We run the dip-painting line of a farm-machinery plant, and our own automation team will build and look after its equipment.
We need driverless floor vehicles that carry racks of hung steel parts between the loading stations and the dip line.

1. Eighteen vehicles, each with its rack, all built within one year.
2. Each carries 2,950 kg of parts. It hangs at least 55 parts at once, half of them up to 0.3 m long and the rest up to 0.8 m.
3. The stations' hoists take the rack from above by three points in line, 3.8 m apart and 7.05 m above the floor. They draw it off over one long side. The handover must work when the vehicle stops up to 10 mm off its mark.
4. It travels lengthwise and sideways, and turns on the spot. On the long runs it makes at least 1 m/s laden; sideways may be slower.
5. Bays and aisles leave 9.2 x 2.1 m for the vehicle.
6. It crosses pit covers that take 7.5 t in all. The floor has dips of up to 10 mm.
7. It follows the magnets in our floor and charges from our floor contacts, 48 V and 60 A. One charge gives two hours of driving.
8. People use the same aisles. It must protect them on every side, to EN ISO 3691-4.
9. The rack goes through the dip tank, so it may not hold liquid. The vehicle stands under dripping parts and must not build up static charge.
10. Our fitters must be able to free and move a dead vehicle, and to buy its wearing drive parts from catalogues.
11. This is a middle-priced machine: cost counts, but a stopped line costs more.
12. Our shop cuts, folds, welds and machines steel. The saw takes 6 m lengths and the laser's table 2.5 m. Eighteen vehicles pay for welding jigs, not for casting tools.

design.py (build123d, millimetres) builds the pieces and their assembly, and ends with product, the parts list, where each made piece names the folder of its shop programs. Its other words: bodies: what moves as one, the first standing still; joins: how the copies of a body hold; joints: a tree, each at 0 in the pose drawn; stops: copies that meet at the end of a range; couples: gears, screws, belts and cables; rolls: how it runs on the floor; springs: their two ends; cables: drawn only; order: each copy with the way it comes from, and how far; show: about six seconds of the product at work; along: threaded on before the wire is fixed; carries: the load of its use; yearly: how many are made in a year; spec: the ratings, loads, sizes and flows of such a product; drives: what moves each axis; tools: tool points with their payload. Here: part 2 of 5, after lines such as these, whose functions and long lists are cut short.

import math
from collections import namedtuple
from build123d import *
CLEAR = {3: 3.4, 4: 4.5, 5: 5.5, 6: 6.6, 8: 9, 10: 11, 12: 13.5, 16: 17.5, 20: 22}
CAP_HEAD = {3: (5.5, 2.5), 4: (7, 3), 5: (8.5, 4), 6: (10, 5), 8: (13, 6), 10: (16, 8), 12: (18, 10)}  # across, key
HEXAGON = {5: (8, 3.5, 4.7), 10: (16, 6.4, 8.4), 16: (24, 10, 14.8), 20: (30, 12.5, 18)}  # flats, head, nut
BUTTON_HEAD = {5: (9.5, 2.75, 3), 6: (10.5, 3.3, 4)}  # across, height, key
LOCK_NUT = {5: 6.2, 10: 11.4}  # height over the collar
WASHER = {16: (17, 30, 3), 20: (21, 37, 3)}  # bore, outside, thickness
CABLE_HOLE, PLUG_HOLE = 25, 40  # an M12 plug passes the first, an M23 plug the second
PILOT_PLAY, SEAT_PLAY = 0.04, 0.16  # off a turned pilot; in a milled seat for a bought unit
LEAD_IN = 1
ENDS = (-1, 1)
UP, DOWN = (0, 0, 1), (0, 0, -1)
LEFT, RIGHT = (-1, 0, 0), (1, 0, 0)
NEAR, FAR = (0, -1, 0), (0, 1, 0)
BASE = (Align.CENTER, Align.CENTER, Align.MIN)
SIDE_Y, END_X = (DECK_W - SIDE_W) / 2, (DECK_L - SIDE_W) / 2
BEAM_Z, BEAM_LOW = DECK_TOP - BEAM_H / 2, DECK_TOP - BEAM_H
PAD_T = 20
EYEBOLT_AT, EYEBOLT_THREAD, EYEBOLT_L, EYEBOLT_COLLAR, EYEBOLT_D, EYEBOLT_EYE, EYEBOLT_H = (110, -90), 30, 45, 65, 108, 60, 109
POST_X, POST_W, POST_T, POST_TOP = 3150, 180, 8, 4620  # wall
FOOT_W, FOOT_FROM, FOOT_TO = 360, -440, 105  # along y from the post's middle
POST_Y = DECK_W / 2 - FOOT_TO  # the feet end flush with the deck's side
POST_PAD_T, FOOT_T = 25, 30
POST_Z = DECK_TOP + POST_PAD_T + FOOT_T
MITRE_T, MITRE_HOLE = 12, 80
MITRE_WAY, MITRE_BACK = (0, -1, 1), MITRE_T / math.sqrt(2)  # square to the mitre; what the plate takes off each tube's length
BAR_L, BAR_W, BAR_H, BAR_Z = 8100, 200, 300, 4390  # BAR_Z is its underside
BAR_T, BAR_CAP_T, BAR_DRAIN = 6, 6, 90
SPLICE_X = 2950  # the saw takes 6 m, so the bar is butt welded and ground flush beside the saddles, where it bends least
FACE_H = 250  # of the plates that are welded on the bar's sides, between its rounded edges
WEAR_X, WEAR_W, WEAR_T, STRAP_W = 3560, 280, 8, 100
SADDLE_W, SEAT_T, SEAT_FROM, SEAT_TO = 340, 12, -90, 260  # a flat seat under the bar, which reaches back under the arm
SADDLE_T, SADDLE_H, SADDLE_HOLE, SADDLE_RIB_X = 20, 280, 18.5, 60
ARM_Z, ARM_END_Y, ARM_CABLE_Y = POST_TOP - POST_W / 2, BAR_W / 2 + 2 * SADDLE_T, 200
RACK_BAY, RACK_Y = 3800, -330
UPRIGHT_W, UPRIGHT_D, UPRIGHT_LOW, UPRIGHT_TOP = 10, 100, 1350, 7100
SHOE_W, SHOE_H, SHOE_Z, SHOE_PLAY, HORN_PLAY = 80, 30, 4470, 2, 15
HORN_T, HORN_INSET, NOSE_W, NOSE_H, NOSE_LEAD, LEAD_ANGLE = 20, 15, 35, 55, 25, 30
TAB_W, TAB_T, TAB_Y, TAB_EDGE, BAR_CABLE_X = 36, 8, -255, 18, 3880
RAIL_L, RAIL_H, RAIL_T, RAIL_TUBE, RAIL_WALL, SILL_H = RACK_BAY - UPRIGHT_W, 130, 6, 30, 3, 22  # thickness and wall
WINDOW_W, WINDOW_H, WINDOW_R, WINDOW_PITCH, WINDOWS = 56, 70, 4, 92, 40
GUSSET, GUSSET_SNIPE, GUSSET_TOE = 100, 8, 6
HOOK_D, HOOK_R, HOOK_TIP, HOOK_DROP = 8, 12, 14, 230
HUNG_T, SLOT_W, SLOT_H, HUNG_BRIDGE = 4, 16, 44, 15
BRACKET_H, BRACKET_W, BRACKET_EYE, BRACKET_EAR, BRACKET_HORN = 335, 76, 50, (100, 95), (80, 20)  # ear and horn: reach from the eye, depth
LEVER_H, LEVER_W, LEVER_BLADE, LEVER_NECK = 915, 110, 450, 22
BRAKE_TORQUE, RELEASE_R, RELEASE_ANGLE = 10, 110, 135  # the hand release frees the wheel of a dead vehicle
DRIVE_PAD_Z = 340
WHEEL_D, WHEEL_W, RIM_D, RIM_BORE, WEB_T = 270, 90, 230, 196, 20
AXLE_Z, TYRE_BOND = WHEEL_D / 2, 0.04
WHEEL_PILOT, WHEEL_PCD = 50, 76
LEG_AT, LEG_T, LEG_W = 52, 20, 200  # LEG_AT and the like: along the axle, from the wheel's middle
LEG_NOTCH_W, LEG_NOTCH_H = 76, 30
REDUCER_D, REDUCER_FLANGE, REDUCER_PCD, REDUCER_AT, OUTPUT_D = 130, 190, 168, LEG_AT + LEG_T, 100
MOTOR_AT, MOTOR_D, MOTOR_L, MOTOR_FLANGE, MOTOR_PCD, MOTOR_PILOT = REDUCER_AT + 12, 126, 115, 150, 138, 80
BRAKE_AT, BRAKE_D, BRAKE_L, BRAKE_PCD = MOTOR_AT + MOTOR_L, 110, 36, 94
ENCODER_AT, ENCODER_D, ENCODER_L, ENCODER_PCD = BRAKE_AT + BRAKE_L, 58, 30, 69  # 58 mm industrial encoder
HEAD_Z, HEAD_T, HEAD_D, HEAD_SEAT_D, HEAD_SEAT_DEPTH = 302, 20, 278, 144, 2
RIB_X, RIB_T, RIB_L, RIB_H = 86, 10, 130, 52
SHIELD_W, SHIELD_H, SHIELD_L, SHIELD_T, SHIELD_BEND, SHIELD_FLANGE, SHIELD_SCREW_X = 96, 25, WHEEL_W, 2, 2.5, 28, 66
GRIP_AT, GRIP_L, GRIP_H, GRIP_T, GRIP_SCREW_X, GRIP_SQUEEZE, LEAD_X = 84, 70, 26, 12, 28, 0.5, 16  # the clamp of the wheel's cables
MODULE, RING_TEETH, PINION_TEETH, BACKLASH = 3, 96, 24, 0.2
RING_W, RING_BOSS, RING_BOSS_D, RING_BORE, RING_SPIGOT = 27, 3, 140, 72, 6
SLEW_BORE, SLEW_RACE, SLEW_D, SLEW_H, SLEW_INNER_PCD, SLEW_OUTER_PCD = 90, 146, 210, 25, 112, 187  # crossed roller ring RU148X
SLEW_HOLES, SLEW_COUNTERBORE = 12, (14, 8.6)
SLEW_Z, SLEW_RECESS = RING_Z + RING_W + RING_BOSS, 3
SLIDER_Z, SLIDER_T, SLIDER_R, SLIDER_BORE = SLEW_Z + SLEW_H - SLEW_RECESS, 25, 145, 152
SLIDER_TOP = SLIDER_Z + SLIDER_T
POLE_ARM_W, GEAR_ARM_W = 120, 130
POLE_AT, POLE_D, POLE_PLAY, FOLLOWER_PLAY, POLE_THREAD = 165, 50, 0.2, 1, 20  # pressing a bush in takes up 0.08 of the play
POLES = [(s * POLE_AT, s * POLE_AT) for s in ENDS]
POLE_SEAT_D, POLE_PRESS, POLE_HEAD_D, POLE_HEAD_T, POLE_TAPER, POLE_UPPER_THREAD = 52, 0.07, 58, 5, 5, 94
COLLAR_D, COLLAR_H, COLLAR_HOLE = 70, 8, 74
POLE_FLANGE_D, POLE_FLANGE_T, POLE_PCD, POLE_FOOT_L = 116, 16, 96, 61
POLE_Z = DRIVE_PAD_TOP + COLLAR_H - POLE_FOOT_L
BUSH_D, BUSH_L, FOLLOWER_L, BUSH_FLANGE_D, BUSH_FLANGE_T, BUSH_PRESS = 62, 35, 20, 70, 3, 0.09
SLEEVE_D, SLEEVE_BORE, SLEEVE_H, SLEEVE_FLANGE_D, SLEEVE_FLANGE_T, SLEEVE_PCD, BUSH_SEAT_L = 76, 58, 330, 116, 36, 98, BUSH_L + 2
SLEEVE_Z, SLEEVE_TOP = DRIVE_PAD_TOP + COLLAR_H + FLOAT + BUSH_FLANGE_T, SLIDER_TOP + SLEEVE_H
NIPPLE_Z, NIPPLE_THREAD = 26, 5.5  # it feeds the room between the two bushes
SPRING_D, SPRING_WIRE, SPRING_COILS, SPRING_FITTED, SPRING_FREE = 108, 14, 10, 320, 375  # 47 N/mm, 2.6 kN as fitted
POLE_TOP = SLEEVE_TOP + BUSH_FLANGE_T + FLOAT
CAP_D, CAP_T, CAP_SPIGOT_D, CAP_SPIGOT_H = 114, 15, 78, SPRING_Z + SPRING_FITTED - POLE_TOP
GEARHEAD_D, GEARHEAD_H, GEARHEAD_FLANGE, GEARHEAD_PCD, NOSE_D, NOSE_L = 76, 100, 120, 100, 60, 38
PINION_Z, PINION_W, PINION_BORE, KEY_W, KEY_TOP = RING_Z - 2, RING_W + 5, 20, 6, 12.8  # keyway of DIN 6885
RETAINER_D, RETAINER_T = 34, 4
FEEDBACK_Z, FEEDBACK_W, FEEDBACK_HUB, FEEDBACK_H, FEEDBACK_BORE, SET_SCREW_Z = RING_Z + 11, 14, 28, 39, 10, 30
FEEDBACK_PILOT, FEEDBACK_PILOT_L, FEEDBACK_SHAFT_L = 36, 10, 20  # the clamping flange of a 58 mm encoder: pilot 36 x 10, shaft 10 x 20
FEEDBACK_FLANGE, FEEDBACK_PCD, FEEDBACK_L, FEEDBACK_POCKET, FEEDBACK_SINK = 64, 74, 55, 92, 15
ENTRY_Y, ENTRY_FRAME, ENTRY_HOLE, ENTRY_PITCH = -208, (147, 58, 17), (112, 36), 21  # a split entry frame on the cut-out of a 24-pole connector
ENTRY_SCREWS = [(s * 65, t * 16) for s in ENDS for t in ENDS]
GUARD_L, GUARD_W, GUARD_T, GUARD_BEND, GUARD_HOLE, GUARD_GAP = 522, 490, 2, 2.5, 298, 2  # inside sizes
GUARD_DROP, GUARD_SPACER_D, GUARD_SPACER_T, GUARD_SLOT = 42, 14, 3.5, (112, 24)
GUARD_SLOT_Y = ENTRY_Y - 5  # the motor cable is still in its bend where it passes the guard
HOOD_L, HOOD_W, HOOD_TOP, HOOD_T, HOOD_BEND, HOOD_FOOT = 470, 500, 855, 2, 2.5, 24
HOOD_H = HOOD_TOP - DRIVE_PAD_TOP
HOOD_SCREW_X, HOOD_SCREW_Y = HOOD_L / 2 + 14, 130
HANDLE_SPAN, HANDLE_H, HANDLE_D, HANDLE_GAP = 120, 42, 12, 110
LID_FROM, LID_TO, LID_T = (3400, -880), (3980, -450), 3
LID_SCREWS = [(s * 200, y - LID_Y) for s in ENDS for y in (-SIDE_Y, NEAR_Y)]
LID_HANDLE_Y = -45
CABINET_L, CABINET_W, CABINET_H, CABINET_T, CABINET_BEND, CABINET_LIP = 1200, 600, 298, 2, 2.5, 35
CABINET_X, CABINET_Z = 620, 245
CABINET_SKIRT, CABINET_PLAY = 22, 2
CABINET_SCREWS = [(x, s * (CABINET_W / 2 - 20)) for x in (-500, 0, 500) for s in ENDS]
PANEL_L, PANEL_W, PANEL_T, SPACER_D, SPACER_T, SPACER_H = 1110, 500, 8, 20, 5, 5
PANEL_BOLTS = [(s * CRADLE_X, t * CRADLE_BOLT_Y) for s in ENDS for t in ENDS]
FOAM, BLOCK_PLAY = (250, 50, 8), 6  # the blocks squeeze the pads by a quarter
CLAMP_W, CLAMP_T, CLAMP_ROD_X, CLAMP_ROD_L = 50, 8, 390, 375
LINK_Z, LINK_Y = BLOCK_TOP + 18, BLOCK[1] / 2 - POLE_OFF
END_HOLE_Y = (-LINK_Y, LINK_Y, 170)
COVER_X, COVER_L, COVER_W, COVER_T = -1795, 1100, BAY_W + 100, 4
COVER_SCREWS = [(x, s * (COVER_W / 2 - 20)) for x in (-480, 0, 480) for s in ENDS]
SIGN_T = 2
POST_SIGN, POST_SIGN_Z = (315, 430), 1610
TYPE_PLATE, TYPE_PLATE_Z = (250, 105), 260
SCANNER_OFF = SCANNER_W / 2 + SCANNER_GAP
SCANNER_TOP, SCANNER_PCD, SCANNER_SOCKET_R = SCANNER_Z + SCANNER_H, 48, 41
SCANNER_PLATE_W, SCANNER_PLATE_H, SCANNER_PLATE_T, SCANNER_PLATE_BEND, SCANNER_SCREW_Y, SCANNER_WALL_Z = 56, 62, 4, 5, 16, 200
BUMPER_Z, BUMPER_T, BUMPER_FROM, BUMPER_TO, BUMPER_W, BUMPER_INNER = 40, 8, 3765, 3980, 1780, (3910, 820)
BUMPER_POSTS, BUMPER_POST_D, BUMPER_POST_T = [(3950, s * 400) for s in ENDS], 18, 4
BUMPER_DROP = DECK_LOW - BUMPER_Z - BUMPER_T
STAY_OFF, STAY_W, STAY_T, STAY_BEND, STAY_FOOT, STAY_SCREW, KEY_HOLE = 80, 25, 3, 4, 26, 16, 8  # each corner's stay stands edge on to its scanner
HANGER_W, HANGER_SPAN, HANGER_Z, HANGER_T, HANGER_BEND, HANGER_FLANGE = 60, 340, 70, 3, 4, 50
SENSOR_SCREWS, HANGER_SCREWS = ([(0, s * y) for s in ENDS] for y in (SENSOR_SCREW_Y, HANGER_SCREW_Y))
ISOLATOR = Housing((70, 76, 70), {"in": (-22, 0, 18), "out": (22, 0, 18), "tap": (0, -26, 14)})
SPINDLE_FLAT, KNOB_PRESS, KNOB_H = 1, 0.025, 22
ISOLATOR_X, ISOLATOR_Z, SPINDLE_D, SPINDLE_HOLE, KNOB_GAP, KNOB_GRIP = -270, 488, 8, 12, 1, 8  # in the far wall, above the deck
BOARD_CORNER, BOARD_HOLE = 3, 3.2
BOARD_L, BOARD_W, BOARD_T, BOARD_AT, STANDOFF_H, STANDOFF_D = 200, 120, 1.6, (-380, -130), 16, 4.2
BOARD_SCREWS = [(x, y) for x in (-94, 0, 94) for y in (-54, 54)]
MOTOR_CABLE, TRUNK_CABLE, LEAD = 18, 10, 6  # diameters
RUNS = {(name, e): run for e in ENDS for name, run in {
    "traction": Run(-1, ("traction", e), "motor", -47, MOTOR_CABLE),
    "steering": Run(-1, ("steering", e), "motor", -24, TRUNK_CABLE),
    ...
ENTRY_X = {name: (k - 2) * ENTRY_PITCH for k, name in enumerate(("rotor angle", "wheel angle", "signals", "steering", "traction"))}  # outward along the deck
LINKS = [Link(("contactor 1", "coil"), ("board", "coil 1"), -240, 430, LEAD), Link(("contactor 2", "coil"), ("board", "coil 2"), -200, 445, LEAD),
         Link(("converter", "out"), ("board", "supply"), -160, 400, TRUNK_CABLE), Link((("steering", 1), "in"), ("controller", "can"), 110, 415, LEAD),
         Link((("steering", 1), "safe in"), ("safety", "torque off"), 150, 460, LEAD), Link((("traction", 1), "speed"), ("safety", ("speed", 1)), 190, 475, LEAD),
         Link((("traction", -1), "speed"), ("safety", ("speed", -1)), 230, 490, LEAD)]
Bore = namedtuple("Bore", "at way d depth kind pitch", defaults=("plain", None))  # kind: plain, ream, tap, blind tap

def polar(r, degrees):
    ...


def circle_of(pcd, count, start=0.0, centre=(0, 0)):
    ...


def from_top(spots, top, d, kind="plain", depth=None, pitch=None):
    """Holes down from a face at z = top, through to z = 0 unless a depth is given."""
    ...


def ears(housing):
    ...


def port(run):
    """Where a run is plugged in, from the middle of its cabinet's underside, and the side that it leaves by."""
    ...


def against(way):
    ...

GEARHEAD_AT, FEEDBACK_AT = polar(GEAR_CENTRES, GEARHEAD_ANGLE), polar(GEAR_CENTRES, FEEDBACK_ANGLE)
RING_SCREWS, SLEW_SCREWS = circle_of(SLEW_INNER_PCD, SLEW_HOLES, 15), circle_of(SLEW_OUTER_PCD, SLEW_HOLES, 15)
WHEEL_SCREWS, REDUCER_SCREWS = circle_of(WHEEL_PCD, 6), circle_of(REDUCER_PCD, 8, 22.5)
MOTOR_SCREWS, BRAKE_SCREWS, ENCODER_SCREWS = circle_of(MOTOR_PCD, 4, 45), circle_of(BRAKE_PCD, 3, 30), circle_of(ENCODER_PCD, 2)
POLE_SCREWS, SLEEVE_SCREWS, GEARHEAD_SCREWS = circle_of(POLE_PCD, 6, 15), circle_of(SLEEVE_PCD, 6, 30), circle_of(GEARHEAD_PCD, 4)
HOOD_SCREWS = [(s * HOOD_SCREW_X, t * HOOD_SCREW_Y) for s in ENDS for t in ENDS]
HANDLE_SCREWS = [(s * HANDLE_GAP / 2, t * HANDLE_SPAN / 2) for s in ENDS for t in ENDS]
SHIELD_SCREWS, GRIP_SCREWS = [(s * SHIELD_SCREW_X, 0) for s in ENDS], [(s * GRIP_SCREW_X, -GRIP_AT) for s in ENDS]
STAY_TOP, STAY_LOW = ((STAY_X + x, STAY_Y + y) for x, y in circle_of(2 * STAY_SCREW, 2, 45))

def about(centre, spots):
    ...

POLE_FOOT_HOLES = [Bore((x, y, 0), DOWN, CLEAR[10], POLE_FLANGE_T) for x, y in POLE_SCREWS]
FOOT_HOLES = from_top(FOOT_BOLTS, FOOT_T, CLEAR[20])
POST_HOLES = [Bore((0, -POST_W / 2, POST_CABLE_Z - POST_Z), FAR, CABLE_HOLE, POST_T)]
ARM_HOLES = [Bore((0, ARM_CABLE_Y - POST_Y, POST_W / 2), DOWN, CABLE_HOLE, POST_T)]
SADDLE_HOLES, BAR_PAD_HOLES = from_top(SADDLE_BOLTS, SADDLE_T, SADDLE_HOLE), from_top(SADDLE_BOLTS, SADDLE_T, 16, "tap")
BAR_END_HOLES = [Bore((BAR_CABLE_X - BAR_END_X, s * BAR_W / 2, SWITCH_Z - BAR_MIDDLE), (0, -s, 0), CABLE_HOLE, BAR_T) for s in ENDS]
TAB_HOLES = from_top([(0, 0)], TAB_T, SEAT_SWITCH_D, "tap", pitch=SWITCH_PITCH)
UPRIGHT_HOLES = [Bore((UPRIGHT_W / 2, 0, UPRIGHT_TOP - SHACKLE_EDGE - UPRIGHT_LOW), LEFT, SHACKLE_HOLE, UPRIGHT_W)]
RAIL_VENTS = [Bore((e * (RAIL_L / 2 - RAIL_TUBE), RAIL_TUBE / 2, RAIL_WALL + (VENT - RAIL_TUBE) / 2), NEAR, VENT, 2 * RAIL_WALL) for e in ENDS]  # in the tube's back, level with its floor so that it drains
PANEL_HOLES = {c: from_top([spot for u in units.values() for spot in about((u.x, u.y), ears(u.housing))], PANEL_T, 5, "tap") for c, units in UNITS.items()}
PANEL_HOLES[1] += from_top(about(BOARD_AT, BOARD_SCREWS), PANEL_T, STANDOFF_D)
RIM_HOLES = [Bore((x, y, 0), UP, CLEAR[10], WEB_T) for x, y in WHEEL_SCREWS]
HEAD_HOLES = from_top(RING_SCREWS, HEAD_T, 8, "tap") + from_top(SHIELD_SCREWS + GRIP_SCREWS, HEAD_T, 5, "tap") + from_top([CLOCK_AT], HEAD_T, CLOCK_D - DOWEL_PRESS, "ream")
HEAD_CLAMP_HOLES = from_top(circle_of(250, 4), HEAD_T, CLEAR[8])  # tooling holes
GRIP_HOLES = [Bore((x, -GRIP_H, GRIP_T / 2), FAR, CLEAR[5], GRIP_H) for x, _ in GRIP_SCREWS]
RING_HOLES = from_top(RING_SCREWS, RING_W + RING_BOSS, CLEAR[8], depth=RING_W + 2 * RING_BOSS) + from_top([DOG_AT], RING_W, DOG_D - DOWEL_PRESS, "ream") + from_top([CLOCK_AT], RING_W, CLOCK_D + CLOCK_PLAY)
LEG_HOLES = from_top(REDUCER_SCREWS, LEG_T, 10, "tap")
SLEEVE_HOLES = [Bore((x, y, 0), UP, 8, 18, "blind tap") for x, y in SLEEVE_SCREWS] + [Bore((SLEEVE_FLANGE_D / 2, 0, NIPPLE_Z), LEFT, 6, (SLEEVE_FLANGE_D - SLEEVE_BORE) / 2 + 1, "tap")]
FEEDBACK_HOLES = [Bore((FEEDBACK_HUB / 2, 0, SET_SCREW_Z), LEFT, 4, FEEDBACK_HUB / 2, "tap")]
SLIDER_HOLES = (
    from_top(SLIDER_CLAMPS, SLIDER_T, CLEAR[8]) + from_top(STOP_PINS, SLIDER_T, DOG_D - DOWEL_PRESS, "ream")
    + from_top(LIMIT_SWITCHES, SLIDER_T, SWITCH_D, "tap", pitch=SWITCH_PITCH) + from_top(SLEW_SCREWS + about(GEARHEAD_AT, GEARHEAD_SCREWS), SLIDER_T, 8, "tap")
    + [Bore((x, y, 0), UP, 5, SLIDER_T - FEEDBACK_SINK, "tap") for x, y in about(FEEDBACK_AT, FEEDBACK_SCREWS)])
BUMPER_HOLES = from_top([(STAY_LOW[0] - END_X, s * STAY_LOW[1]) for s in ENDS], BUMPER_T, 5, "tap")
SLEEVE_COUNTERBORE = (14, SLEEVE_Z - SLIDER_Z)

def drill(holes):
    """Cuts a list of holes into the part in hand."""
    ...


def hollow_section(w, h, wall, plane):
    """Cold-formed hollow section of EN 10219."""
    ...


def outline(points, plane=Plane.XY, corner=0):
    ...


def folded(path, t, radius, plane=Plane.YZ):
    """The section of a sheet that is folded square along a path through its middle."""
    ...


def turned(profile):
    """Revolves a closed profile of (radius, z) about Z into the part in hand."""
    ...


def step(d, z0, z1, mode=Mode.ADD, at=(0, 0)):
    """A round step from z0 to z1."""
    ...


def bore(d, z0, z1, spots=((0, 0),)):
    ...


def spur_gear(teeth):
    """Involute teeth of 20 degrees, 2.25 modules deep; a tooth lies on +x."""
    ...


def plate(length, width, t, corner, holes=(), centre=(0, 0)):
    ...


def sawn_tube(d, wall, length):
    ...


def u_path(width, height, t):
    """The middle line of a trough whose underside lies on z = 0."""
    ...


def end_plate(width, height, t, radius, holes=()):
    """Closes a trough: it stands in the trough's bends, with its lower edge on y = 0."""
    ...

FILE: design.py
# ----------------------------------------------------------------------------------- posts and saddles
def make_post_foot():
    return plate(FOOT_W, FOOT_TO - FOOT_FROM, FOOT_T, 20, FOOT_HOLES, (0, (FOOT_FROM + FOOT_TO) / 2))


def make_post():
    with BuildPart() as post:
        extrude(hollow_section(POST_W, POST_W, POST_T, Plane.XY), POST_TOP - POST_Z)
        split(bisect_by=Plane((0, 0, ARM_Z - MITRE_BACK - POST_Z), z_dir=MITRE_WAY), keep=Keep.BOTTOM)
        drill(POST_HOLES)
    return post.part


def make_mitre_plate():
    """Post and arm are bevelled and butt welded to it all round, and the seams are ground flush."""
    return plate(POST_W, POST_W * math.sqrt(2), MITRE_T, 2 * POST_T, from_top([(0, 0)], MITRE_T, MITRE_HOLE))


def make_arm():
    """Its origin lies where its axis meets the post's."""
    with BuildPart() as arm:
        extrude(hollow_section(POST_W, POST_W, POST_T, Plane.XZ.offset(-POST_W / 2)), POST_Y - ARM_END_Y + POST_W / 2)
        split(bisect_by=Plane((0, -MITRE_BACK, 0), z_dir=MITRE_WAY), keep=Keep.TOP)
        drill(ARM_HOLES)
    return arm.part


def make_saddle_plate():
    """Closes the arm and stands on the seat; its origin lies level with the bar's middle."""
    return plate(SADDLE_W, SADDLE_H, SADDLE_T, 10, SADDLE_HOLES, (0, (SADDLE_H - BAR_H) / 2))


def make_saddle_seat():
    """Carries the bar while it is bolted on; its origin lies under the bar's middle."""
    return plate(SADDLE_W, SEAT_TO - SEAT_FROM, SEAT_T, 10, centre=(0, (SEAT_FROM + SEAT_TO) / 2))


def make_saddle_rib():
    """Stands between the seat and the arm, behind the saddle plate; its corners are sniped for their welds."""
    length, height, snipe = SEAT_TO - ARM_END_Y - SEAT_T, POST_TOP - POST_W - BAR_Z, 10
    with BuildPart() as rib:
        extrude(outline([(0, snipe), (snipe, 0), (length, 0), (length, height), (snipe, height), (0, height - snipe)]), SEAT_T / 2, both=True)
    return rib.part


# ----------------------------------------------------------------------------------- load bar and rack
def bar_length(length, holes=()):
    with BuildPart() as bar:
        extrude(hollow_section(BAR_W, BAR_H, BAR_T, Plane.YZ), length / 2, both=True)
        drill(holes)
    return bar.part


def make_load_bar():
    return bar_length(2 * SPLICE_X)


def make_load_bar_end():
    return bar_length(BAR_L / 2 - SPLICE_X, BAR_END_HOLES)


def make_bar_cap():
    return plate(BAR_W - BAR_T, BAR_H - BAR_T, BAR_CAP_T, 1.5 * BAR_T, from_top([(0, 0)], BAR_CAP_T, BAR_DRAIN))


def make_bar_pad():
    return plate(SADDLE_W, FACE_H, SADDLE_T, 10, BAR_PAD_HOLES)


def make_wear_plate():
    return plate(WEAR_W, FACE_H, WEAR_T, 10)


def make_wear_strap():
    return plate(STRAP_W, FACE_H, WEAR_T, 10)


def make_bar_horn():
    """A shoe comes down its sloping back, or the lead-in of its nose, into the trough. Its origin lies level with the trough's floor, in the bar's middle."""
    root, low, top = -BAR_W / 2, BAR_Z + HORN_INSET - SHOE_Z, BAR_Z + BAR_H - HORN_INSET - SHOE_Z
    front, back = (RACK_Y + s * (UPRIGHT_D / 2 + SHOE_PLAY) for s in ENDS)
    lead = NOSE_LEAD / math.tan(math.radians(LEAD_ANGLE))
    trough = [(back, SHOE_H), (back, 0), (front, 0), (front, NOSE_H - lead), (front - NOSE_LEAD, NOSE_H)]
    nose = [(front - NOSE_W, NOSE_H), (front - NOSE_W, low + NOSE_W), (front, low)]
    with BuildPart() as horn:
        extrude(outline([(root, low), (root, top), (root - HORN_T, top), *trough, *nose], corner=SHOE_PLAY), HORN_T, dir=UP)
    return horn.part


def make_switch_tab():
    """Its origin lies on the switch's axis, and its -x edge on the horn."""
    return plate(TAB_W, TAB_W, TAB_T, 3, TAB_HOLES, (TAB_W / 2 - TAB_EDGE, 0))


def make_rack_upright():
    with BuildPart() as upright:
        Box(UPRIGHT_W, UPRIGHT_D, UPRIGHT_TOP - UPRIGHT_LOW, align=BASE)
        drill(UPRIGHT_HOLES)
    return upright.part


def make_rack_shoe():
    with BuildPart() as shoe:
        Box(SHOE_W, SHOE_H, UPRIGHT_D)
    return shoe.part


def make_rail_tube():
    with BuildPart() as tube:
        extrude(hollow_section(RAIL_TUBE, RAIL_TUBE, RAIL_WALL, Plane.YZ), RAIL_L / 2, both=True)
        drill(RAIL_VENTS)
    return tube.part


def make_rack_rail():
    """One half of a ladder; its origin lies in the middle of the whole one's lower edge."""
    with BuildPart() as rail:
        with BuildSketch():
            Rectangle(RAIL_L / 2, RAIL_H - RAIL_TUBE, align=Align.MIN)
            with Locations((WINDOWS * WINDOW_PITCH / 4, SILL_H + WINDOW_H / 2)), GridLocations(WINDOW_PITCH, 1, WINDOWS // 2, 1):
                RectangleRounded(WINDOW_W, WINDOW_H, WINDOW_R, mode=Mode.SUBTRACT)
        extrude(amount=RAIL_T)
    return rail.part


def make_rail_gusset():
    """Its origin lies in the corner between rail and upright, which is sniped for their weld."""
    with BuildPart() as gusset:
        extrude(outline([(0, GUSSET_SNIPE), (GUSSET_SNIPE, 0), (GUSSET, 0), (GUSSET, GUSSET_TOE), (GUSSET_TOE, GUSSET), (0, GUSSET)]), RAIL_T / 2, both=True)
    return gusset.part


def hook_sink(t):
    """From the edge of a plate to the middle of the bend that lies on it."""
    return math.sqrt((HOOK_R - HOOK_D / 2) ** 2 - (t / 2) ** 2)


def make_long_hook():
    """A C of wire. It hangs on a window's sill at its origin, and carries a part HOOK_DROP lower."""
    top, low = -hook_sink(RAIL_T), hook_sink(HUNG_T) - HOOK_DROP
    with BuildPart() as hook:
        with BuildLine(Plane.YZ):
            Line((-HOOK_R, top - HOOK_TIP), (-HOOK_R, top))
            ThreePointArc((-HOOK_R, top), (0, top + HOOK_R), (HOOK_R, top))
            Line((HOOK_R, top), (HOOK_R, low))
            ThreePointArc((HOOK_R, low), (0, low - HOOK_R), (-HOOK_R, low))
            Line((-HOOK_R, low), (-HOOK_R, low + HOOK_TIP))
        with BuildSketch(Plane((0, -HOOK_R, top - HOOK_TIP))):
            Circle(HOOK_D / 2)
        sweep()
    return hook.part


def hung_blank(points):
    """The outline of a part on its way to be painted, from its top edge down; the origin is the top of the hole that it hangs by."""
    return outline([(x, y + HUNG_BRIDGE) for x, y in points], corner=4)


def make_hung_bracket():
    (ear, ear_h), (horn, horn_h), blade = BRACKET_EAR, BRACKET_HORN, BRACKET_W / 2
    with BuildPart() as bracket:
        extrude(hung_blank([(-ear, 0), (horn, 0), (horn, -horn_h), (blade, -ear_h), (blade, -BRACKET_H), (-blade, -BRACKET_H), (-blade, -ear_h), (-ear, -ear_h)]), HUNG_T, dir=UP)
        bore(BRACKET_EYE, 0, HUNG_T, [(0, -BRACKET_EYE / 2)])
    return bracket.part


def make_hung_lever():
    right = LEVER_W / 2 - 5
    left, neck, shoulder = right - LEVER_W, right - LEVER_NECK, LEVER_BLADE - LEVER_H
    with BuildPart() as lever:
        extrude(hung_blank([(right, 0), (right, -LEVER_H), (left, -LEVER_H), (left, shoulder), (neck, shoulder), (neck, -75), (-30, -75), (left, -35), (left, 0)]), HUNG_T, dir=UP)
        with BuildSketch(), Locations((0, -SLOT_H / 2)):
            RectangleRounded(SLOT_W, SLOT_H, 3)
        extrude(amount=HUNG_T, mode=Mode.SUBTRACT)
    return lever.part


# ----------------------------------------------------------------------------------------- drive units
def make_wheel_rim():
    """A dish over the reducer; its outer face lies on z = 0."""
    pilot, inner, outer, c = WHEEL_PILOT / 2, RIM_BORE / 2, RIM_D / 2, LEAD_IN
    with BuildPart() as rim:
        turned([(pilot, 0), (outer - c, 0), (outer, c), (outer, WHEEL_W - c), (outer - c, WHEEL_W), (inner + c, WHEEL_W), (inner, WHEEL_W - c), (inner, WEB_T), (pilot + c, WEB_T), (pilot, WEB_T - c)])
        drill(RIM_HOLES)
    return rim.part


def make_carrier_head():
    """The ring gear's seat, its pilot and its threads are machined after the leg and the ribs are welded on."""
    with BuildPart() as head:
        step(HEAD_D, 0, HEAD_T)
        bore(HEAD_SEAT_D, HEAD_T - HEAD_SEAT_DEPTH, HEAD_T)
        bore(SLEW_BORE, 0, HEAD_T)
        chamfer(head.faces().filter_by(Axis.Z).sort_by(Axis.Z)[1].inner_wires()[0].edges(), LEAD_IN)
        drill(HEAD_HOLES + HEAD_CLAMP_HOLES)
    return head.part


def hat_path(span, height, flange, t):
    """The middle line of a trough with a flange turned out at the top of each wall."""
    top = height - t / 2
    return [(-span / 2 - flange, top), *u_path(span, top, t), (span / 2 + flange, top)]


SHIELD_PATH = hat_path(SHIELD_W, SHIELD_H, SHIELD_FLANGE, SHIELD_T)


def make_cable_shield():
    """Lies under the carrier's head, between the cables and the tyre."""
    with BuildPart() as shield:
        extrude(folded(SHIELD_PATH, SHIELD_T, SHIELD_BEND), SHIELD_L / 2, both=True)
        bore(CLEAR[5], SHIELD_H - SHIELD_T, SHIELD_H, [(y, x) for x, y in SHIELD_SCREWS])
    return shield.part


def make_cable_clamp():
    """Squeezes the wheel's three cables against the carrier's head, which lies on y = 0."""
    with BuildPart() as clamp:
        with BuildSketch():
            Rectangle(GRIP_L, GRIP_H, align=(Align.CENTER, Align.MAX))
            for x, d in ((-LEAD_X, LEAD), (0, MOTOR_CABLE), (LEAD_X, LEAD)):
                with Locations((x, 0)):
                    SlotOverall(2 * (d - GRIP_SQUEEZE), d, rotation=90, mode=Mode.SUBTRACT)
        extrude(amount=GRIP_T)
        drill(GRIP_HOLES)
    return clamp.part


def make_carrier_leg():
    """Its origin lies on the axle; the cables pass through the notch under the head."""
    top = HEAD_Z - AXLE_Z
    with BuildPart() as leg:
        with BuildSketch():
            Circle(LEG_W / 2)
            Rectangle(LEG_W, top, align=(Align.CENTER, Align.MIN))
            with Locations((0, top)):
                RectangleRounded(LEG_NOTCH_W, 2 * LEG_NOTCH_H, 10, mode=Mode.SUBTRACT)
            Circle((REDUCER_D + SEAT_PLAY) / 2, mode=Mode.SUBTRACT)
        extrude(amount=LEG_T)
        chamfer(leg.faces().sort_by(Axis.Z)[-1].inner_wires()[0].edges(), LEAD_IN)
        drill(LEG_HOLES)
    return leg.part


def make_carrier_rib():
    snipe = 12
    with BuildPart() as rib:
        extrude(outline([(0, -snipe), (0, -RIB_H), (snipe, -RIB_H), (RIB_L, -snipe), (RIB_L, 0), (snipe, 0)]), RIB_T / 2, both=True)
    return rib.part


def make_ring_gear():
    """Its bosses seat it, and its spigots centre it, in the carrier's head below and in the slewing ring above."""
    spigot, inner, low, c = (SLEW_BORE - PILOT_PLAY) / 2, RING_BORE / 2, -RING_BOSS - RING_SPIGOT, LEAD_IN
    top = RING_W - low
    with BuildPart() as gear:
        extrude(spur_gear(RING_TEETH), RING_W, dir=UP)
        step(RING_BOSS_D, -RING_BOSS, RING_W + RING_BOSS)
        bore(RING_BORE, low, top)
        turned([(inner, low), (spigot - c, low), (spigot, low + c), (spigot, top - c), (spigot - c, top), (inner + c, top), (inner, top - c)])
        drill(RING_HOLES)
    return gear.part


def make_steering_pinion():
    with BuildPart() as pinion:
        extrude(spur_gear(PINION_TEETH), PINION_W, dir=UP)
        bore(PINION_BORE, 0, PINION_W)
        Box(KEY_TOP, KEY_W, PINION_W, align=(Align.MIN, Align.CENTER, Align.MIN), mode=Mode.SUBTRACT)
    return pinion.part


def make_pinion_retainer():
    with BuildPart() as retainer:
        step(RETAINER_D, 0, RETAINER_T)
        bore(CLEAR[6], 0, RETAINER_T)
    return retainer.part


def make_feedback_pinion():
    with BuildPart() as pinion:
        extrude(spur_gear(PINION_TEETH), FEEDBACK_W, dir=UP)
        step(FEEDBACK_HUB, FEEDBACK_W, FEEDBACK_H)
        chamfer(pinion.faces().sort_by(Axis.Z)[-1].edges(), LEAD_IN)
        bore(FEEDBACK_BORE, 0, FEEDBACK_H)
        drill(FEEDBACK_HOLES)
    return pinion.part


SLIDER_SEATS = [(pole, SLEEVE_D) for pole in POLES] + [(GEARHEAD_AT, NOSE_D), (FEEDBACK_AT, FEEDBACK_PILOT)]


def slider_outline():
    with BuildSketch() as shape:
        Circle(SLIDER_R)
        SlotCenterPoint((0, 0), POLES[1], POLE_ARM_W)
        SlotCenterPoint((0, 0), GEARHEAD_AT, GEAR_ARM_W)
        fillet([v for v in shape.vertices() if abs(math.hypot(v.X, v.Y) - SLIDER_R) < 0.01 and abs(v.Y) > 1], 30)
        Circle(SLIDER_BORE / 2, mode=Mode.SUBTRACT)
    return shape.sketch


def make_slider():
    """Floats on the two poles, and carries the slewing ring, the steering gearhead and the encoder."""
    with BuildPart() as slider:
        extrude(slider_outline(), SLIDER_T)
        bore(SLEW_D + SEAT_PLAY, 0, SLEW_RECESS)
        bore(FEEDBACK_POCKET, SLIDER_T - FEEDBACK_SINK, SLIDER_T, [FEEDBACK_AT])
        for at, d in SLIDER_SEATS:
            bore(d, 0, SLIDER_T, [at])
        for pole in POLES:
            bore(CLEAR[8], 0, SLIDER_T, about(pole, SLEEVE_SCREWS))
            bore(SLEEVE_COUNTERBORE[0], 0, SLEEVE_COUNTERBORE[1], about(pole, SLEEVE_SCREWS))
        drill(SLIDER_HOLES)
    return slider.part


def make_guide_sleeve():
    """The underside of its flange lies on z = 0; the spring stands on the flange, round the tube."""
    inner, seat, spigot, tube, flange = SLEEVE_BORE / 2, BUSH_D / 2, (SLEEVE_D - PILOT_PLAY) / 2, SLEEVE_D / 2, SLEEVE_FLANGE_D / 2
    low, top, c = SLEEVE_Z - SLIDER_TOP, SLEEVE_H, LEAD_IN
    with BuildPart() as sleeve:
        turned([(seat, low + c), (seat + c, low), (spigot - c, low), (spigot, low + c), (spigot, 0), (flange, 0), (flange, SLEEVE_FLANGE_T), (tube, SLEEVE_FLANGE_T), (tube, top - c), (tube - c, top),
                (seat + c, top), (seat, top - c), (seat, top - BUSH_SEAT_L), (inner, top - BUSH_SEAT_L), (inner, low + BUSH_SEAT_L), (seat, low + BUSH_SEAT_L)])
        drill(SLEEVE_HOLES)
    return sleeve.part


def flanged_bush(d, length):
    """The top of its flange lies on z = 0, and its shank points up."""
    inner, outer, c = d / 2, (BUSH_D + BUSH_PRESS) / 2, LEAD_IN
    with BuildPart() as bush:
        turned([(inner, -BUSH_FLANGE_T), (BUSH_FLANGE_D / 2, -BUSH_FLANGE_T), (BUSH_FLANGE_D / 2, 0), (outer, 0), (outer, length - c), (outer - c, length), (inner + c, length), (inner, length - c)])
    return bush.part


def make_guide_bush():
    return flanged_bush(POLE_D, BUSH_L)


def make_follower_bush():
    return flanged_bush(POLE_D + FOLLOWER_PLAY, FOLLOWER_L)


def make_pole_foot():
    """Its flange lies under the drive pad, at z = 0; its collar stands through the pad and is the lower stop."""
    inner, collar, flange, low, top, c = POLE_SEAT_D / 2, COLLAR_D / 2, POLE_FLANGE_D / 2, POLE_Z - DRIVE_PAD_Z, PAD_T + COLLAR_H, LEAD_IN
    with BuildPart() as foot:
        turned([(inner, low + c), (inner + c, low), (collar, low), (collar, -POLE_FLANGE_T), (flange, -POLE_FLANGE_T), (flange, 0), (collar, 0), (collar, top - c), (collar - c, top), (inner, top)])
        drill(POLE_FOOT_HOLES)
    return foot.part


POLE_L, POLE_RELIEF = POLE_TOP - POLE_Z, (16.4, 5)  # relief of DIN 76: diameter, width


def make_guide_pole():
    """It is pressed into its foot up to its head, which lies under z = 0; a taper leads from the seat to the running diameter."""
    run, seat, thread, c = (POLE_D - POLE_PLAY) / 2, (POLE_SEAT_D + POLE_PRESS) / 2, POLE_THREAD / 2, LEAD_IN
    top, tip, relief, width = POLE_L + POLE_UPPER_THREAD, 2, POLE_RELIEF[0] / 2, POLE_RELIEF[1]
    with BuildPart() as pole:
        turned([(0, -POLE_HEAD_T), (POLE_HEAD_D / 2, -POLE_HEAD_T), (POLE_HEAD_D / 2, 0), (seat, 0), (seat, POLE_FOOT_L - POLE_TAPER), (run, POLE_FOOT_L), (run, POLE_L - c), (run - c, POLE_L),
                (relief, POLE_L), (relief, POLE_L + width), (thread, POLE_L + width), (thread, top - tip), (thread - tip, top), (0, top)])
    return pole.part


def make_suspension_spring():
    return sawn_tube(SPRING_D, SPRING_WIRE, SPRING_FITTED)


CAP_BORE = 20.5


def make_spring_cap():
    """The spring's seat lies on z = 0, and the spigot that centres the spring, and is the upper stop, points up."""
    spigot, c = CAP_SPIGOT_D / 2, LEAD_IN
    with BuildPart() as cap:
        turned([(CAP_BORE / 2, -CAP_T), (CAP_D / 2, -CAP_T), (CAP_D / 2, -c), (CAP_D / 2 - c, 0), (spigot, 0), (spigot, CAP_SPIGOT_H - c), (spigot - c, CAP_SPIGOT_H), (CAP_BORE / 2, CAP_SPIGOT_H)])
    return cap.part


def make_gear_guard():
    """Half of a pan under the steering gears, drawn upside down: its floor's inner face lies on z = 0."""
    t, relief, rim = GUARD_T, GUARD_BEND + GUARD_T / 2, GUARD_GAP - GUARD_DROP
    x, y, start = (GUARD_L + t) / 2, (GUARD_W + t) / 2, GUARD_GAP / 2
    with BuildPart() as guard:
        extrude(folded([(-y, rim), (-y, t / 2), (y, t / 2), (y, rim)], t, GUARD_BEND, Plane.YZ.offset(start)), GUARD_L / 2 - relief - start, dir=RIGHT)
        extrude(folded([(start, t / 2), (x, t / 2), (x, rim)], t, GUARD_BEND, Plane.XZ), GUARD_W / 2 - relief, both=True)
        bore(GUARD_HOLE, 0, t)
        with BuildSketch(), Locations(*[(0, s * GUARD_SLOT_Y) for s in ENDS]):  # either way round, one slot lies under the cable entry
            RectangleRounded(*GUARD_SLOT, 10)
        extrude(amount=t, mode=Mode.SUBTRACT)
        bore(CLEAR[6], 0, t, HOOD_SCREWS[2:])
    return guard.part


def make_guard_spacer():
    return sawn_tube(GUARD_SPACER_D, GUARD_SPACER_T, GUARD_DROP)


# ---------------------------------------------------------------------------------------------- covers
HOOD_PATH = [((HOOD_T - HOOD_W) / 2, 0), ((HOOD_T - HOOD_W) / 2, HOOD_H - HOOD_T / 2), (HOOD_W / 2, HOOD_H - HOOD_T / 2)]
HOOD_SIDE_PATH = [(HOOD_FOOT, HOOD_T / 2), (-HOOD_T / 2, HOOD_T / 2), (-HOOD_T / 2, HOOD_H - HOOD_T)]

def make_hood():
    with BuildPart() as hood:
        extrude(folded(HOOD_PATH, HOOD_T, HOOD_BEND), HOOD_L / 2, both=True)
        bore(CLEAR[6], HOOD_H - HOOD_T, HOOD_H, HANDLE_SCREWS)
    return hood.part


def make_hood_back():
    with BuildPart() as back:
        Box(HOOD_L, HOOD_H - HOOD_T, HOOD_T, align=(Align.CENTER, Align.MIN, Align.MIN))
    return back.part


def make_hood_side():
    """Its outer face lies on y = 0, and its foot points to +y."""
    with BuildPart() as side:
        extrude(folded(HOOD_SIDE_PATH, HOOD_T, HOOD_BEND), HOOD_W / 2 - HOOD_T, both=True)
        fillet(side.faces().sort_by(Axis.Z)[-1].edges().filter_by(Axis.Y), HOOD_BEND)
        bore(CLEAR[6], 0, HOOD_T, [(s * HOOD_SCREW_Y, HOOD_SCREW_X - HOOD_L / 2) for s in ENDS])
    return side.part


def make_castor_lid():
    holes = from_top(LID_SCREWS, LID_T, CLEAR[5]) + from_top(about((0, LID_HANDLE_Y), HANDLE_SCREWS), LID_T, CLEAR[6])
    return plate(LID_TO[0] - LID_FROM[0], LID_TO[1] - LID_FROM[1], LID_T, 15, holes)


def make_battery_cover():
    return plate(COVER_L, COVER_W, COVER_T, 15, from_top(COVER_SCREWS, COVER_T, CLEAR[5]))


CLINCH_HOLE = 8.7
CABINET_PATH = [(CABINET_LIP - CABINET_W / 2, CABINET_H - CABINET_T / 2), *u_path(CABINET_W, CABINET_H - CABINET_T / 2, CABINET_T), (CABINET_W / 2 - CABINET_LIP, CABINET_H - CABINET_T / 2)]


def wall_holes(cabinet):
    """Place, inward direction, diameter and cable of each hole, on the inner face of a cabinet's long walls."""
    ports = [(*port(run), run.d) for run in RUNS.values() if run.cabinet == cabinet]
    return [((x, side * (CABINET_W / 2 - CABINET_T), z), (0, -side, 0), PLUG_HOLE if d > LEAD else CABLE_HOLE, d) for (x, _, z), side, d in ports]


def cabinet_trough(cabinet, holes=()):
    with BuildPart() as trough:
        extrude(folded(CABINET_PATH, CABINET_T, CABINET_BEND), CABINET_L / 2, both=True)
        bore(CLEAR[8], 0, CABINET_T, PANEL_BOLTS)
        bore(CLINCH_HOLE, CABINET_H - CABINET_T, CABINET_H, CABINET_SCREWS)
        drill([Bore(at, against(inward), hole, CABINET_T) for at, inward, hole, _ in wall_holes(cabinet)] + list(holes))
    return trough.part


def make_power_cabinet():
    sizes = [(0, SPINDLE_HOLE)] + [(x, CLEAR[5]) for x, _ in ears(ISOLATOR)]
    return cabinet_trough(-1, [Bore((ISOLATOR_X + x, CABINET_W / 2, ISOLATOR_Z - CABINET_Z), NEAR, d, CABINET_T) for x, d in sizes])


def make_control_cabinet():
    return cabinet_trough(1)


def cabinet_end(spots):
    holes = [(y, z - CABINET_Z - CABINET_T, CABLE_HOLE) for y, z in spots]
    return end_plate(CABINET_W - 2 * CABINET_T, CABINET_H - 2 * CABINET_T, CABINET_T, CABINET_BEND, holes)


def make_cabinet_end():
    return cabinet_end([(y, LINK_Z) for y in END_HOLE_Y])


def make_link_end():
    return cabinet_end([(link.y, link.z) for link in LINKS])


def make_blank_end():
    return cabinet_end([])


def lid_path(inside):
    return [(y, CABINET_T - z) for y, z in u_path(inside + 2 * CABINET_T, CABINET_SKIRT, CABINET_T)]


LID_INSIDE = (CABINET_L + 2 * CABINET_PLAY + 2 * CABINET_BEND, CABINET_W + 2 * CABINET_PLAY)
LID_RELIEF = CABINET_BEND + CABINET_T / 2


def make_cabinet_lid():
    """A pan with a skirt all round and a relief at each corner; its underside lies on z = 0."""
    length, width = LID_INSIDE
    with BuildPart() as lid:
        extrude(folded(lid_path(width), CABINET_T, CABINET_BEND), length / 2 - LID_RELIEF, both=True)
        extrude(folded(lid_path(length), CABINET_T, CABINET_BEND, Plane.XZ), width / 2 - LID_RELIEF, both=True)
        bore(CLEAR[6], 0, CABINET_T, CABINET_SCREWS)
    return lid.part


def make_power_panel():
    return plate(PANEL_L, PANEL_W, PANEL_T, 10, from_top(PANEL_BOLTS, PANEL_T, CLEAR[8]) + PANEL_HOLES[-1])


def make_control_panel():
    return plate(PANEL_L, PANEL_W, PANEL_T, 10, from_top(PANEL_BOLTS, PANEL_T, CLEAR[8]) + PANEL_HOLES[1])


def make_panel_spacer():
    return sawn_tube(SPACER_D, SPACER_T, SPACER_H)


def make_stop_board():
    return plate(BOARD_L, BOARD_W, BOARD_T, BOARD_CORNER, from_top(BOARD_SCREWS, BOARD_T, BOARD_HOLE))


def make_post_sign():
    return plate(*POST_SIGN, SIGN_T, 8)


def make_type_plate():
    return plate(*TYPE_PLATE, SIGN_T, 8)


# ---------------------------------------------------------------------------------------------- guards
def make_bumper_plate():
    """A bow round the deck's end; x is measured from the end member's middle."""
    x0, x1, xi, y, yi = BUMPER_FROM - END_X, BUMPER_TO - END_X, BUMPER_INNER[0] - END_X, BUMPER_W / 2, BUMPER_INNER[1]
    with BuildPart() as bow:
        extrude(outline([(x0, -y), (x1, -y), (x1, y), (x0, y), (x0, yi), (xi, yi), (xi, -yi), (x0, -yi)], corner=8), BUMPER_T)
        bore(CLEAR[8], 0, BUMPER_T, about((-END_X, 0), BUMPER_POSTS))
        bore(KEY_HOLE, 0, BUMPER_T, [(STAY_TOP[0] - END_X, s * STAY_TOP[1]) for s in ENDS])
        drill(BUMPER_HOLES)
    return bow.part


def make_bumper_post():
    return sawn_tube(BUMPER_POST_D, BUMPER_POST_T, BUMPER_DROP)


STAY_PATH = [(-STAY_FOOT, STAY_T / 2), (0, STAY_T / 2), (0, BUMPER_DROP - STAY_T / 2), (STAY_FOOT, BUMPER_DROP - STAY_T / 2)]


def make_bumper_stay():
    """A Z of strip; its upper foot points to +y."""
    with BuildPart() as stay:
        extrude(folded(STAY_PATH, STAY_T, STAY_BEND), STAY_W / 2, both=True)
        bore(CLEAR[5], 0, BUMPER_DROP, [(0, s * STAY_SCREW) for s in ENDS])
    return stay.part


SCANNER_PLATE_PATH = [(-SCANNER_PLATE_W / 2, SCANNER_PLATE_T / 2), *[(SCANNER_OFF - SCANNER_PLATE_T / 2, z) for z in (SCANNER_PLATE_T / 2, SCANNER_PLATE_H)]]
SCANNER_WALL_SCREWS = [(s * SCANNER_SCREW_Y, SCANNER_OFF - SCANNER_PLATE_T, SCANNER_WALL_Z - SCANNER_TOP) for s in ENDS]


def make_scanner_plate():
    """An angle on the scanner's top, with holes for a left and a right corner; the end member lies toward +y."""
    with BuildPart() as angle:
        extrude(folded(SCANNER_PLATE_PATH, SCANNER_PLATE_T, SCANNER_PLATE_BEND), SCANNER_PLATE_W / 2, both=True)
        bore(CLEAR[5], 0, SCANNER_PLATE_T, circle_of(SCANNER_PCD, 4, 45))
        drill([Bore(spot, FAR, CLEAR[6], SCANNER_PLATE_T) for spot in SCANNER_WALL_SCREWS])
    return angle.part


HANGER_H = BEAM_LOW - HANGER_Z
HANGER_PATH = hat_path(HANGER_SPAN, HANGER_H, HANGER_FLANGE, HANGER_T)


def make_sensor_hanger():
    with BuildPart() as hanger:
        extrude(folded(HANGER_PATH, HANGER_T, HANGER_BEND), HANGER_W / 2, both=True)
        bore(CLEAR[5], HANGER_H - HANGER_T, HANGER_H, HANGER_SCREWS)
        bore(CLEAR[5], 0, HANGER_T, SENSOR_SCREWS)
    return hanger.part


# -------------------------------------------------------------------------------------- standard parts
def hex_socket(key, top, depth):
    with BuildSketch(Plane.XY.offset(top)) as socket:
        RegularPolygon(key / 2, 6, major_radius=False)
    extrude(socket.sketch, -depth, mode=Mode.SUBTRACT)


def hexagon(flats, z0, z1):
    with BuildSketch(Plane.XY.offset(z0)) as head:
        RegularPolygon(flats / 2, 6, major_radius=False)
    extrude(head.sketch, z1 - z0)


def cap_screw(d, length):
    """ISO 4762"""
    with BuildPart() as screw:
        step(CAP_HEAD[d][0], 0, d)
        step(d, -length, 0)
        hex_socket(CAP_HEAD[d][1], d, 0.55 * d)
    return screw.part


def button_screw(d, length):
    """ISO 7380"""
    across, height, key = BUTTON_HEAD[d]
    with BuildPart() as screw:
        turned([(0, -length), (d / 2, -length), (d / 2, 0), (across / 2, 0), (across / 2, 0.15 * height), (0.45 * across, 0.4 * height), (0.6 * key, height), (0, height)])
        hex_socket(key, height, 0.6 * height)
    return screw.part


def set_screw(d, length):
    """ISO 4026"""
    with BuildPart() as screw:
        step(d, -length, 0)
        hex_socket(d / 2, 0, 0.58 * d)
    return screw.part


def hex_bolt(d, length):
    """ISO 4017"""
    with BuildPart() as bolt:
        hexagon(HEXAGON[d][0], 0, HEXAGON[d][1])
        step(d, -length, 0)
    return bolt.part


def nut(d):
    """ISO 4032"""
    with BuildPart() as part:
        hexagon(HEXAGON[d][0], 0, HEXAGON[d][2])
        bore(d, 0, HEXAGON[d][2])
    return part.part


def lock_nut(d):
    """ISO 7040"""
    flats, _, height = HEXAGON[d]
    with BuildPart() as part:
        hexagon(flats, 0, height)
        turned([(0, height), (0.47 * flats, height), (0.4 * flats, LOCK_NUT[d]), (0, LOCK_NUT[d])])
        bore(d, 0, LOCK_NUT[d])
    return part.part


def washer(d):
    """ISO 7089"""
    inner, outer, t = WASHER[d]
    return sawn_tube(outer, (outer - inner) / 2, t)


def dowel(d, length):
    """ISO 2338"""
    with BuildPart() as pin:
        step(d, 0, length)
        chamfer(pin.edges().filter_by(GeomType.CIRCLE), d / 10)
    return pin.part


def make_clamp_rod():
    with BuildPart() as rod:
        step(10, -CLAMP_ROD_L, 0)
    return rod.part


def make_clinch_nut():
    with BuildPart() as part:
        step(11, 0, 4)
        step(CLINCH_HOLE, -0.9, 0)
        bore(6, -0.9, 4)
    return part.part


def make_standoff():
    return sawn_tube(STANDOFF_D, (STANDOFF_D - 3) / 2, STANDOFF_H)


OPEN_BUSH = CABLE_HOLE - 5
GROMMETS = {(CABLE_HOLE, 6): "Small grommet", (CABLE_HOLE, 10): "Medium grommet", (CABLE_HOLE, 13): "Large grommet", (CABLE_HOLE, 16): "Charger grommet",
            (PLUG_HOLE, TRUNK_CABLE): "Trunk grommet", (PLUG_HOLE, MOTOR_CABLE): "Motor grommet", (CABLE_HOLE, OPEN_BUSH): "Cable bush"}  # by hole and bore


def grommet(hole, d):
    with BuildPart() as bush:
        step(hole + 5, 0, 2)
        step(hole, -6, 0)
        bore(d, -6, 2)
    return bush.part


def make_entry_frame():
    length, width, height = ENTRY_FRAME
    cables = [hole for name, x in ENTRY_X.items() for hole in from_top([(x, 0)], height, RUNS[name, 1].d)]
    return plate(length, width, height, 5, cables + from_top(ENTRY_SCREWS, height, CLEAR[5]))


def make_eyebolt():
    """DIN 580"""
    ring = (EYEBOLT_D - EYEBOLT_EYE) / 4
    with BuildPart() as eyebolt:
        step(EYEBOLT_THREAD, -EYEBOLT_L, 0)
        step(EYEBOLT_COLLAR, 0, 1.5 * ring)
        with Locations(Plane((0, 0, EYEBOLT_H - EYEBOLT_D / 2 + 1), z_dir=FAR)):
            Torus(EYEBOLT_D / 2 - ring, ring)
    return eyebolt.part


def make_grease_nipple():
    """DIN 71412 A, M6"""
    with BuildPart() as nipple:
        turned([(0, -NIPPLE_THREAD), (3, -NIPPLE_THREAD), (3, 3), (2.4, 4.5), (2.4, 6), (3.25, 7.5), (2.2, 10), (0, 10)])
        hexagon(7, 0, 3)
    return nipple.part


def make_battery_pad():
    return plate(*FOAM, 2)


HANDLE_THREAD = 12


def make_handle():
    y, r = HANDLE_SPAN / 2, 20
    with BuildPart() as handle:
        with BuildLine(Plane.YZ):
            FilletPolyline((-y, 0), (-y, HANDLE_H), (y, HANDLE_H), (y, 0), radius=r)
        with BuildSketch(), Locations((0, -y)):
            Circle(HANDLE_D / 2)
        sweep()
        bore(6, 0, HANDLE_THREAD, [(0, -y), (0, y)])
    return handle.part


# ------------------------------------------------------------------------------ bought drive components
RUNNING = 0.1  # between the fixed and the moving part of a bought unit
TAPPED = 12
MOTOR_SHAFT, SERVO_SHAFT, SUN_D, TAIL_D = 19, 14, 32, 10
MOTOR_SOCKET, BRAKE_SOCKET, ENCODER_SOCKET = (0, 84, MOTOR_AT + 70), (LEAD_X, 72, BRAKE_AT + BRAKE_L / 2), (-LEAD_X, 46, ENCODER_AT + ENCODER_L / 2)
SERVO_SOCKET_X = 18


def keyed(d, z0, z1, mode=Mode.ADD):
    """A shaft with its feather key of DIN 6885 on +x, or the bore for it; key (h9) and keyway (JS9) have one nominal width."""
    step(d, z0, z1, mode)
    with Locations((0, 0, z0)):
        Box(d / 2 + 2.5, KEY_W, z1 - z0, align=(Align.MIN, Align.CENTER, Align.MIN), mode=mode)


def flatted(d, z0, z1, mode=Mode.ADD):
    """A shaft with a flat on +x, or the bore for it."""
    with BuildSketch(Plane.XY.offset(z0)) as section:
        Circle(d / 2)
        with Locations((d / 2, 0)):
            Rectangle(2 * SPINDLE_FLAT, d, mode=Mode.SUBTRACT)
    extrude(section.sketch, z1 - z0, mode=mode)


def radial_socket(at, d, length):
    """A socket that points to +y and ends at the point given."""
    with Locations(Plane(at, z_dir=NEAR)):
        Cylinder(d / 2, length, align=BASE)


def make_tyre():
    inner, outer, half = (RIM_D + TYRE_BOND) / 2, WHEEL_D / 2, WHEEL_W / 2
    with BuildPart() as tyre:
        turned([(inner, -half), (outer - 8, -half), (outer, 6 - half), (outer, half - 6), (outer - 8, half), (inner, half)])
    return tyre.part


# The traction parts are drawn along the axle, from the wheel's middle; +y is up.
WHEEL_FACE = WEB_T - WHEEL_W / 2


def make_reducer_case():
    with BuildPart() as case:
        step(REDUCER_D, -12, REDUCER_AT)
        chamfer(case.faces().sort_by(Axis.Z)[0].edges(), LEAD_IN)
        step(REDUCER_FLANGE, REDUCER_AT, MOTOR_AT)
        bore(OUTPUT_D, -12, 45)
        bore(OUTPUT_D + 12, 5, 30)
        bore(SUN_D + RUNNING, 45, MOTOR_AT)
        bore(MOTOR_PILOT, MOTOR_AT - 3, MOTOR_AT)
        bore(CLEAR[10], REDUCER_AT, MOTOR_AT, REDUCER_SCREWS)
        bore(6, REDUCER_AT, MOTOR_AT, MOTOR_SCREWS)
    return case.part


def make_reducer_output():
    with BuildPart() as output:
        step(OUTPUT_D - RUNNING, WHEEL_FACE, 45 - RUNNING)
        step(OUTPUT_D + 12 - RUNNING, 5 + RUNNING, 30 - RUNNING)
        step(WHEEL_PILOT - PILOT_PLAY, WHEEL_FACE - 8, WHEEL_FACE)
        bore(SUN_D + 1, 20, 45)
        bore(10, WHEEL_FACE, WHEEL_FACE + 20, WHEEL_SCREWS)
    return output.part


def make_reducer_sun():
    with BuildPart() as sun:
        step(SUN_D, 20.5, MOTOR_AT - 4)
        keyed(MOTOR_SHAFT, MOTOR_AT - 36, MOTOR_AT - 4, Mode.SUBTRACT)
    return sun.part


def make_traction_motor():
    with BuildPart() as motor:
        step(MOTOR_D, MOTOR_AT, BRAKE_AT)
        step(MOTOR_FLANGE, MOTOR_AT, MOTOR_AT + 10)
        step(MOTOR_PILOT - PILOT_PLAY, MOTOR_AT - 2.5, MOTOR_AT)
        with Locations((0, MOTOR_D / 2, MOTOR_SOCKET[2])):
            Box(44, 16, 50)
        radial_socket(MOTOR_SOCKET, 24, 16)
        bore(72, MOTOR_AT + 18, BRAKE_AT - 18)
        bore(20 + RUNNING, MOTOR_AT - 3, BRAKE_AT)
        bore(CLEAR[6], MOTOR_AT, MOTOR_AT + 10, MOTOR_SCREWS)
        bore(6, BRAKE_AT - TAPPED, BRAKE_AT, BRAKE_SCREWS)
    return motor.part


def make_traction_rotor():
    with BuildPart() as rotor:
        step(20, MOTOR_AT - 4, BRAKE_AT)
        step(71, MOTOR_AT + 18 + RUNNING, BRAKE_AT - 18 - RUNNING)
        keyed(MOTOR_SHAFT, MOTOR_AT - 34, MOTOR_AT - 4)
        step(SERVO_SHAFT, BRAKE_AT, BRAKE_AT + 22)
        keyed(SERVO_SHAFT, BRAKE_AT + 2, BRAKE_AT + 22)
        flatted(TAIL_D, BRAKE_AT + 22, ENCODER_AT + 20)
    return rotor.part


def make_brake_body():
    with BuildPart() as brake:
        step(BRAKE_D, BRAKE_AT, ENCODER_AT)
        with Locations(Plane((*polar(RELEASE_R, RELEASE_ANGLE), BRAKE_SOCKET[2]), z_dir=(*polar(-1, RELEASE_ANGLE), 0))):
            Cylinder(8, 20, align=BASE)
            Cylinder(4, RELEASE_R - BRAKE_D / 2 + 2, align=BASE)
        radial_socket(BRAKE_SOCKET, 12, 32)
        bore(80, BRAKE_AT + 5, BRAKE_AT + 14)
        bore(30 + RUNNING, BRAKE_AT, ENCODER_AT)
        bore(CLEAR[6], BRAKE_AT, ENCODER_AT, BRAKE_SCREWS)
        bore(4, ENCODER_AT - 10, ENCODER_AT, ENCODER_SCREWS)
    return brake.part


def make_brake_disc():
    with BuildPart() as disc:
        step(78, BRAKE_AT + 5.2, BRAKE_AT + 13.8)
        step(30, BRAKE_AT + 2, BRAKE_AT + 20)
        keyed(SERVO_SHAFT, BRAKE_AT + 2, BRAKE_AT + 20, Mode.SUBTRACT)
    return disc.part


def make_wheel_encoder():
    with BuildPart() as encoder:
        step(ENCODER_D, ENCODER_AT, ENCODER_AT + ENCODER_L)
        with BuildSketch(Plane.XY.offset(ENCODER_AT)):
            SlotCenterToCenter(ENCODER_PCD, 12)
        extrude(amount=2)
        radial_socket(ENCODER_SOCKET, 12, 30)
        bore(18 + RUNNING, ENCODER_AT, ENCODER_AT + 24)
        bore(44, ENCODER_AT + 12, ENCODER_AT + 16)
        bore(CLEAR[4], ENCODER_AT, ENCODER_AT + 2, ENCODER_SCREWS)
    return encoder.part


def make_encoder_disc():
    """Its hub slides onto the rotor's tail by hand and is driven by the flat; the encoder's own bearings hold it lengthwise."""
    with BuildPart() as disc:
        step(18, ENCODER_AT + 1, ENCODER_AT + 22)
        step(42, ENCODER_AT + 12 + RUNNING, ENCODER_AT + 16 - RUNNING)
        flatted(TAIL_D, ENCODER_AT, ENCODER_AT + 22, Mode.SUBTRACT)
    return disc.part


def race(r, z0=0, z1=SLEW_H):
    """The line between the slewing rings, with the vee of its rollers."""
    middle = (z0 + z1) / 2
    return [(r, z0), (r, middle - 6), (r + 6, middle), (r, middle + 6), (r, z1)]


def make_slewing_inner():
    with BuildPart() as ring:
        turned([(SLEW_BORE / 2, SLEW_H), (SLEW_BORE / 2, 0), *race((SLEW_RACE - RUNNING) / 2)])
        bore(CLEAR[8], 0, SLEW_H, RING_SCREWS)
        bore(SLEW_COUNTERBORE[0], SLEW_H - SLEW_COUNTERBORE[1], SLEW_H, RING_SCREWS)
    return ring.part
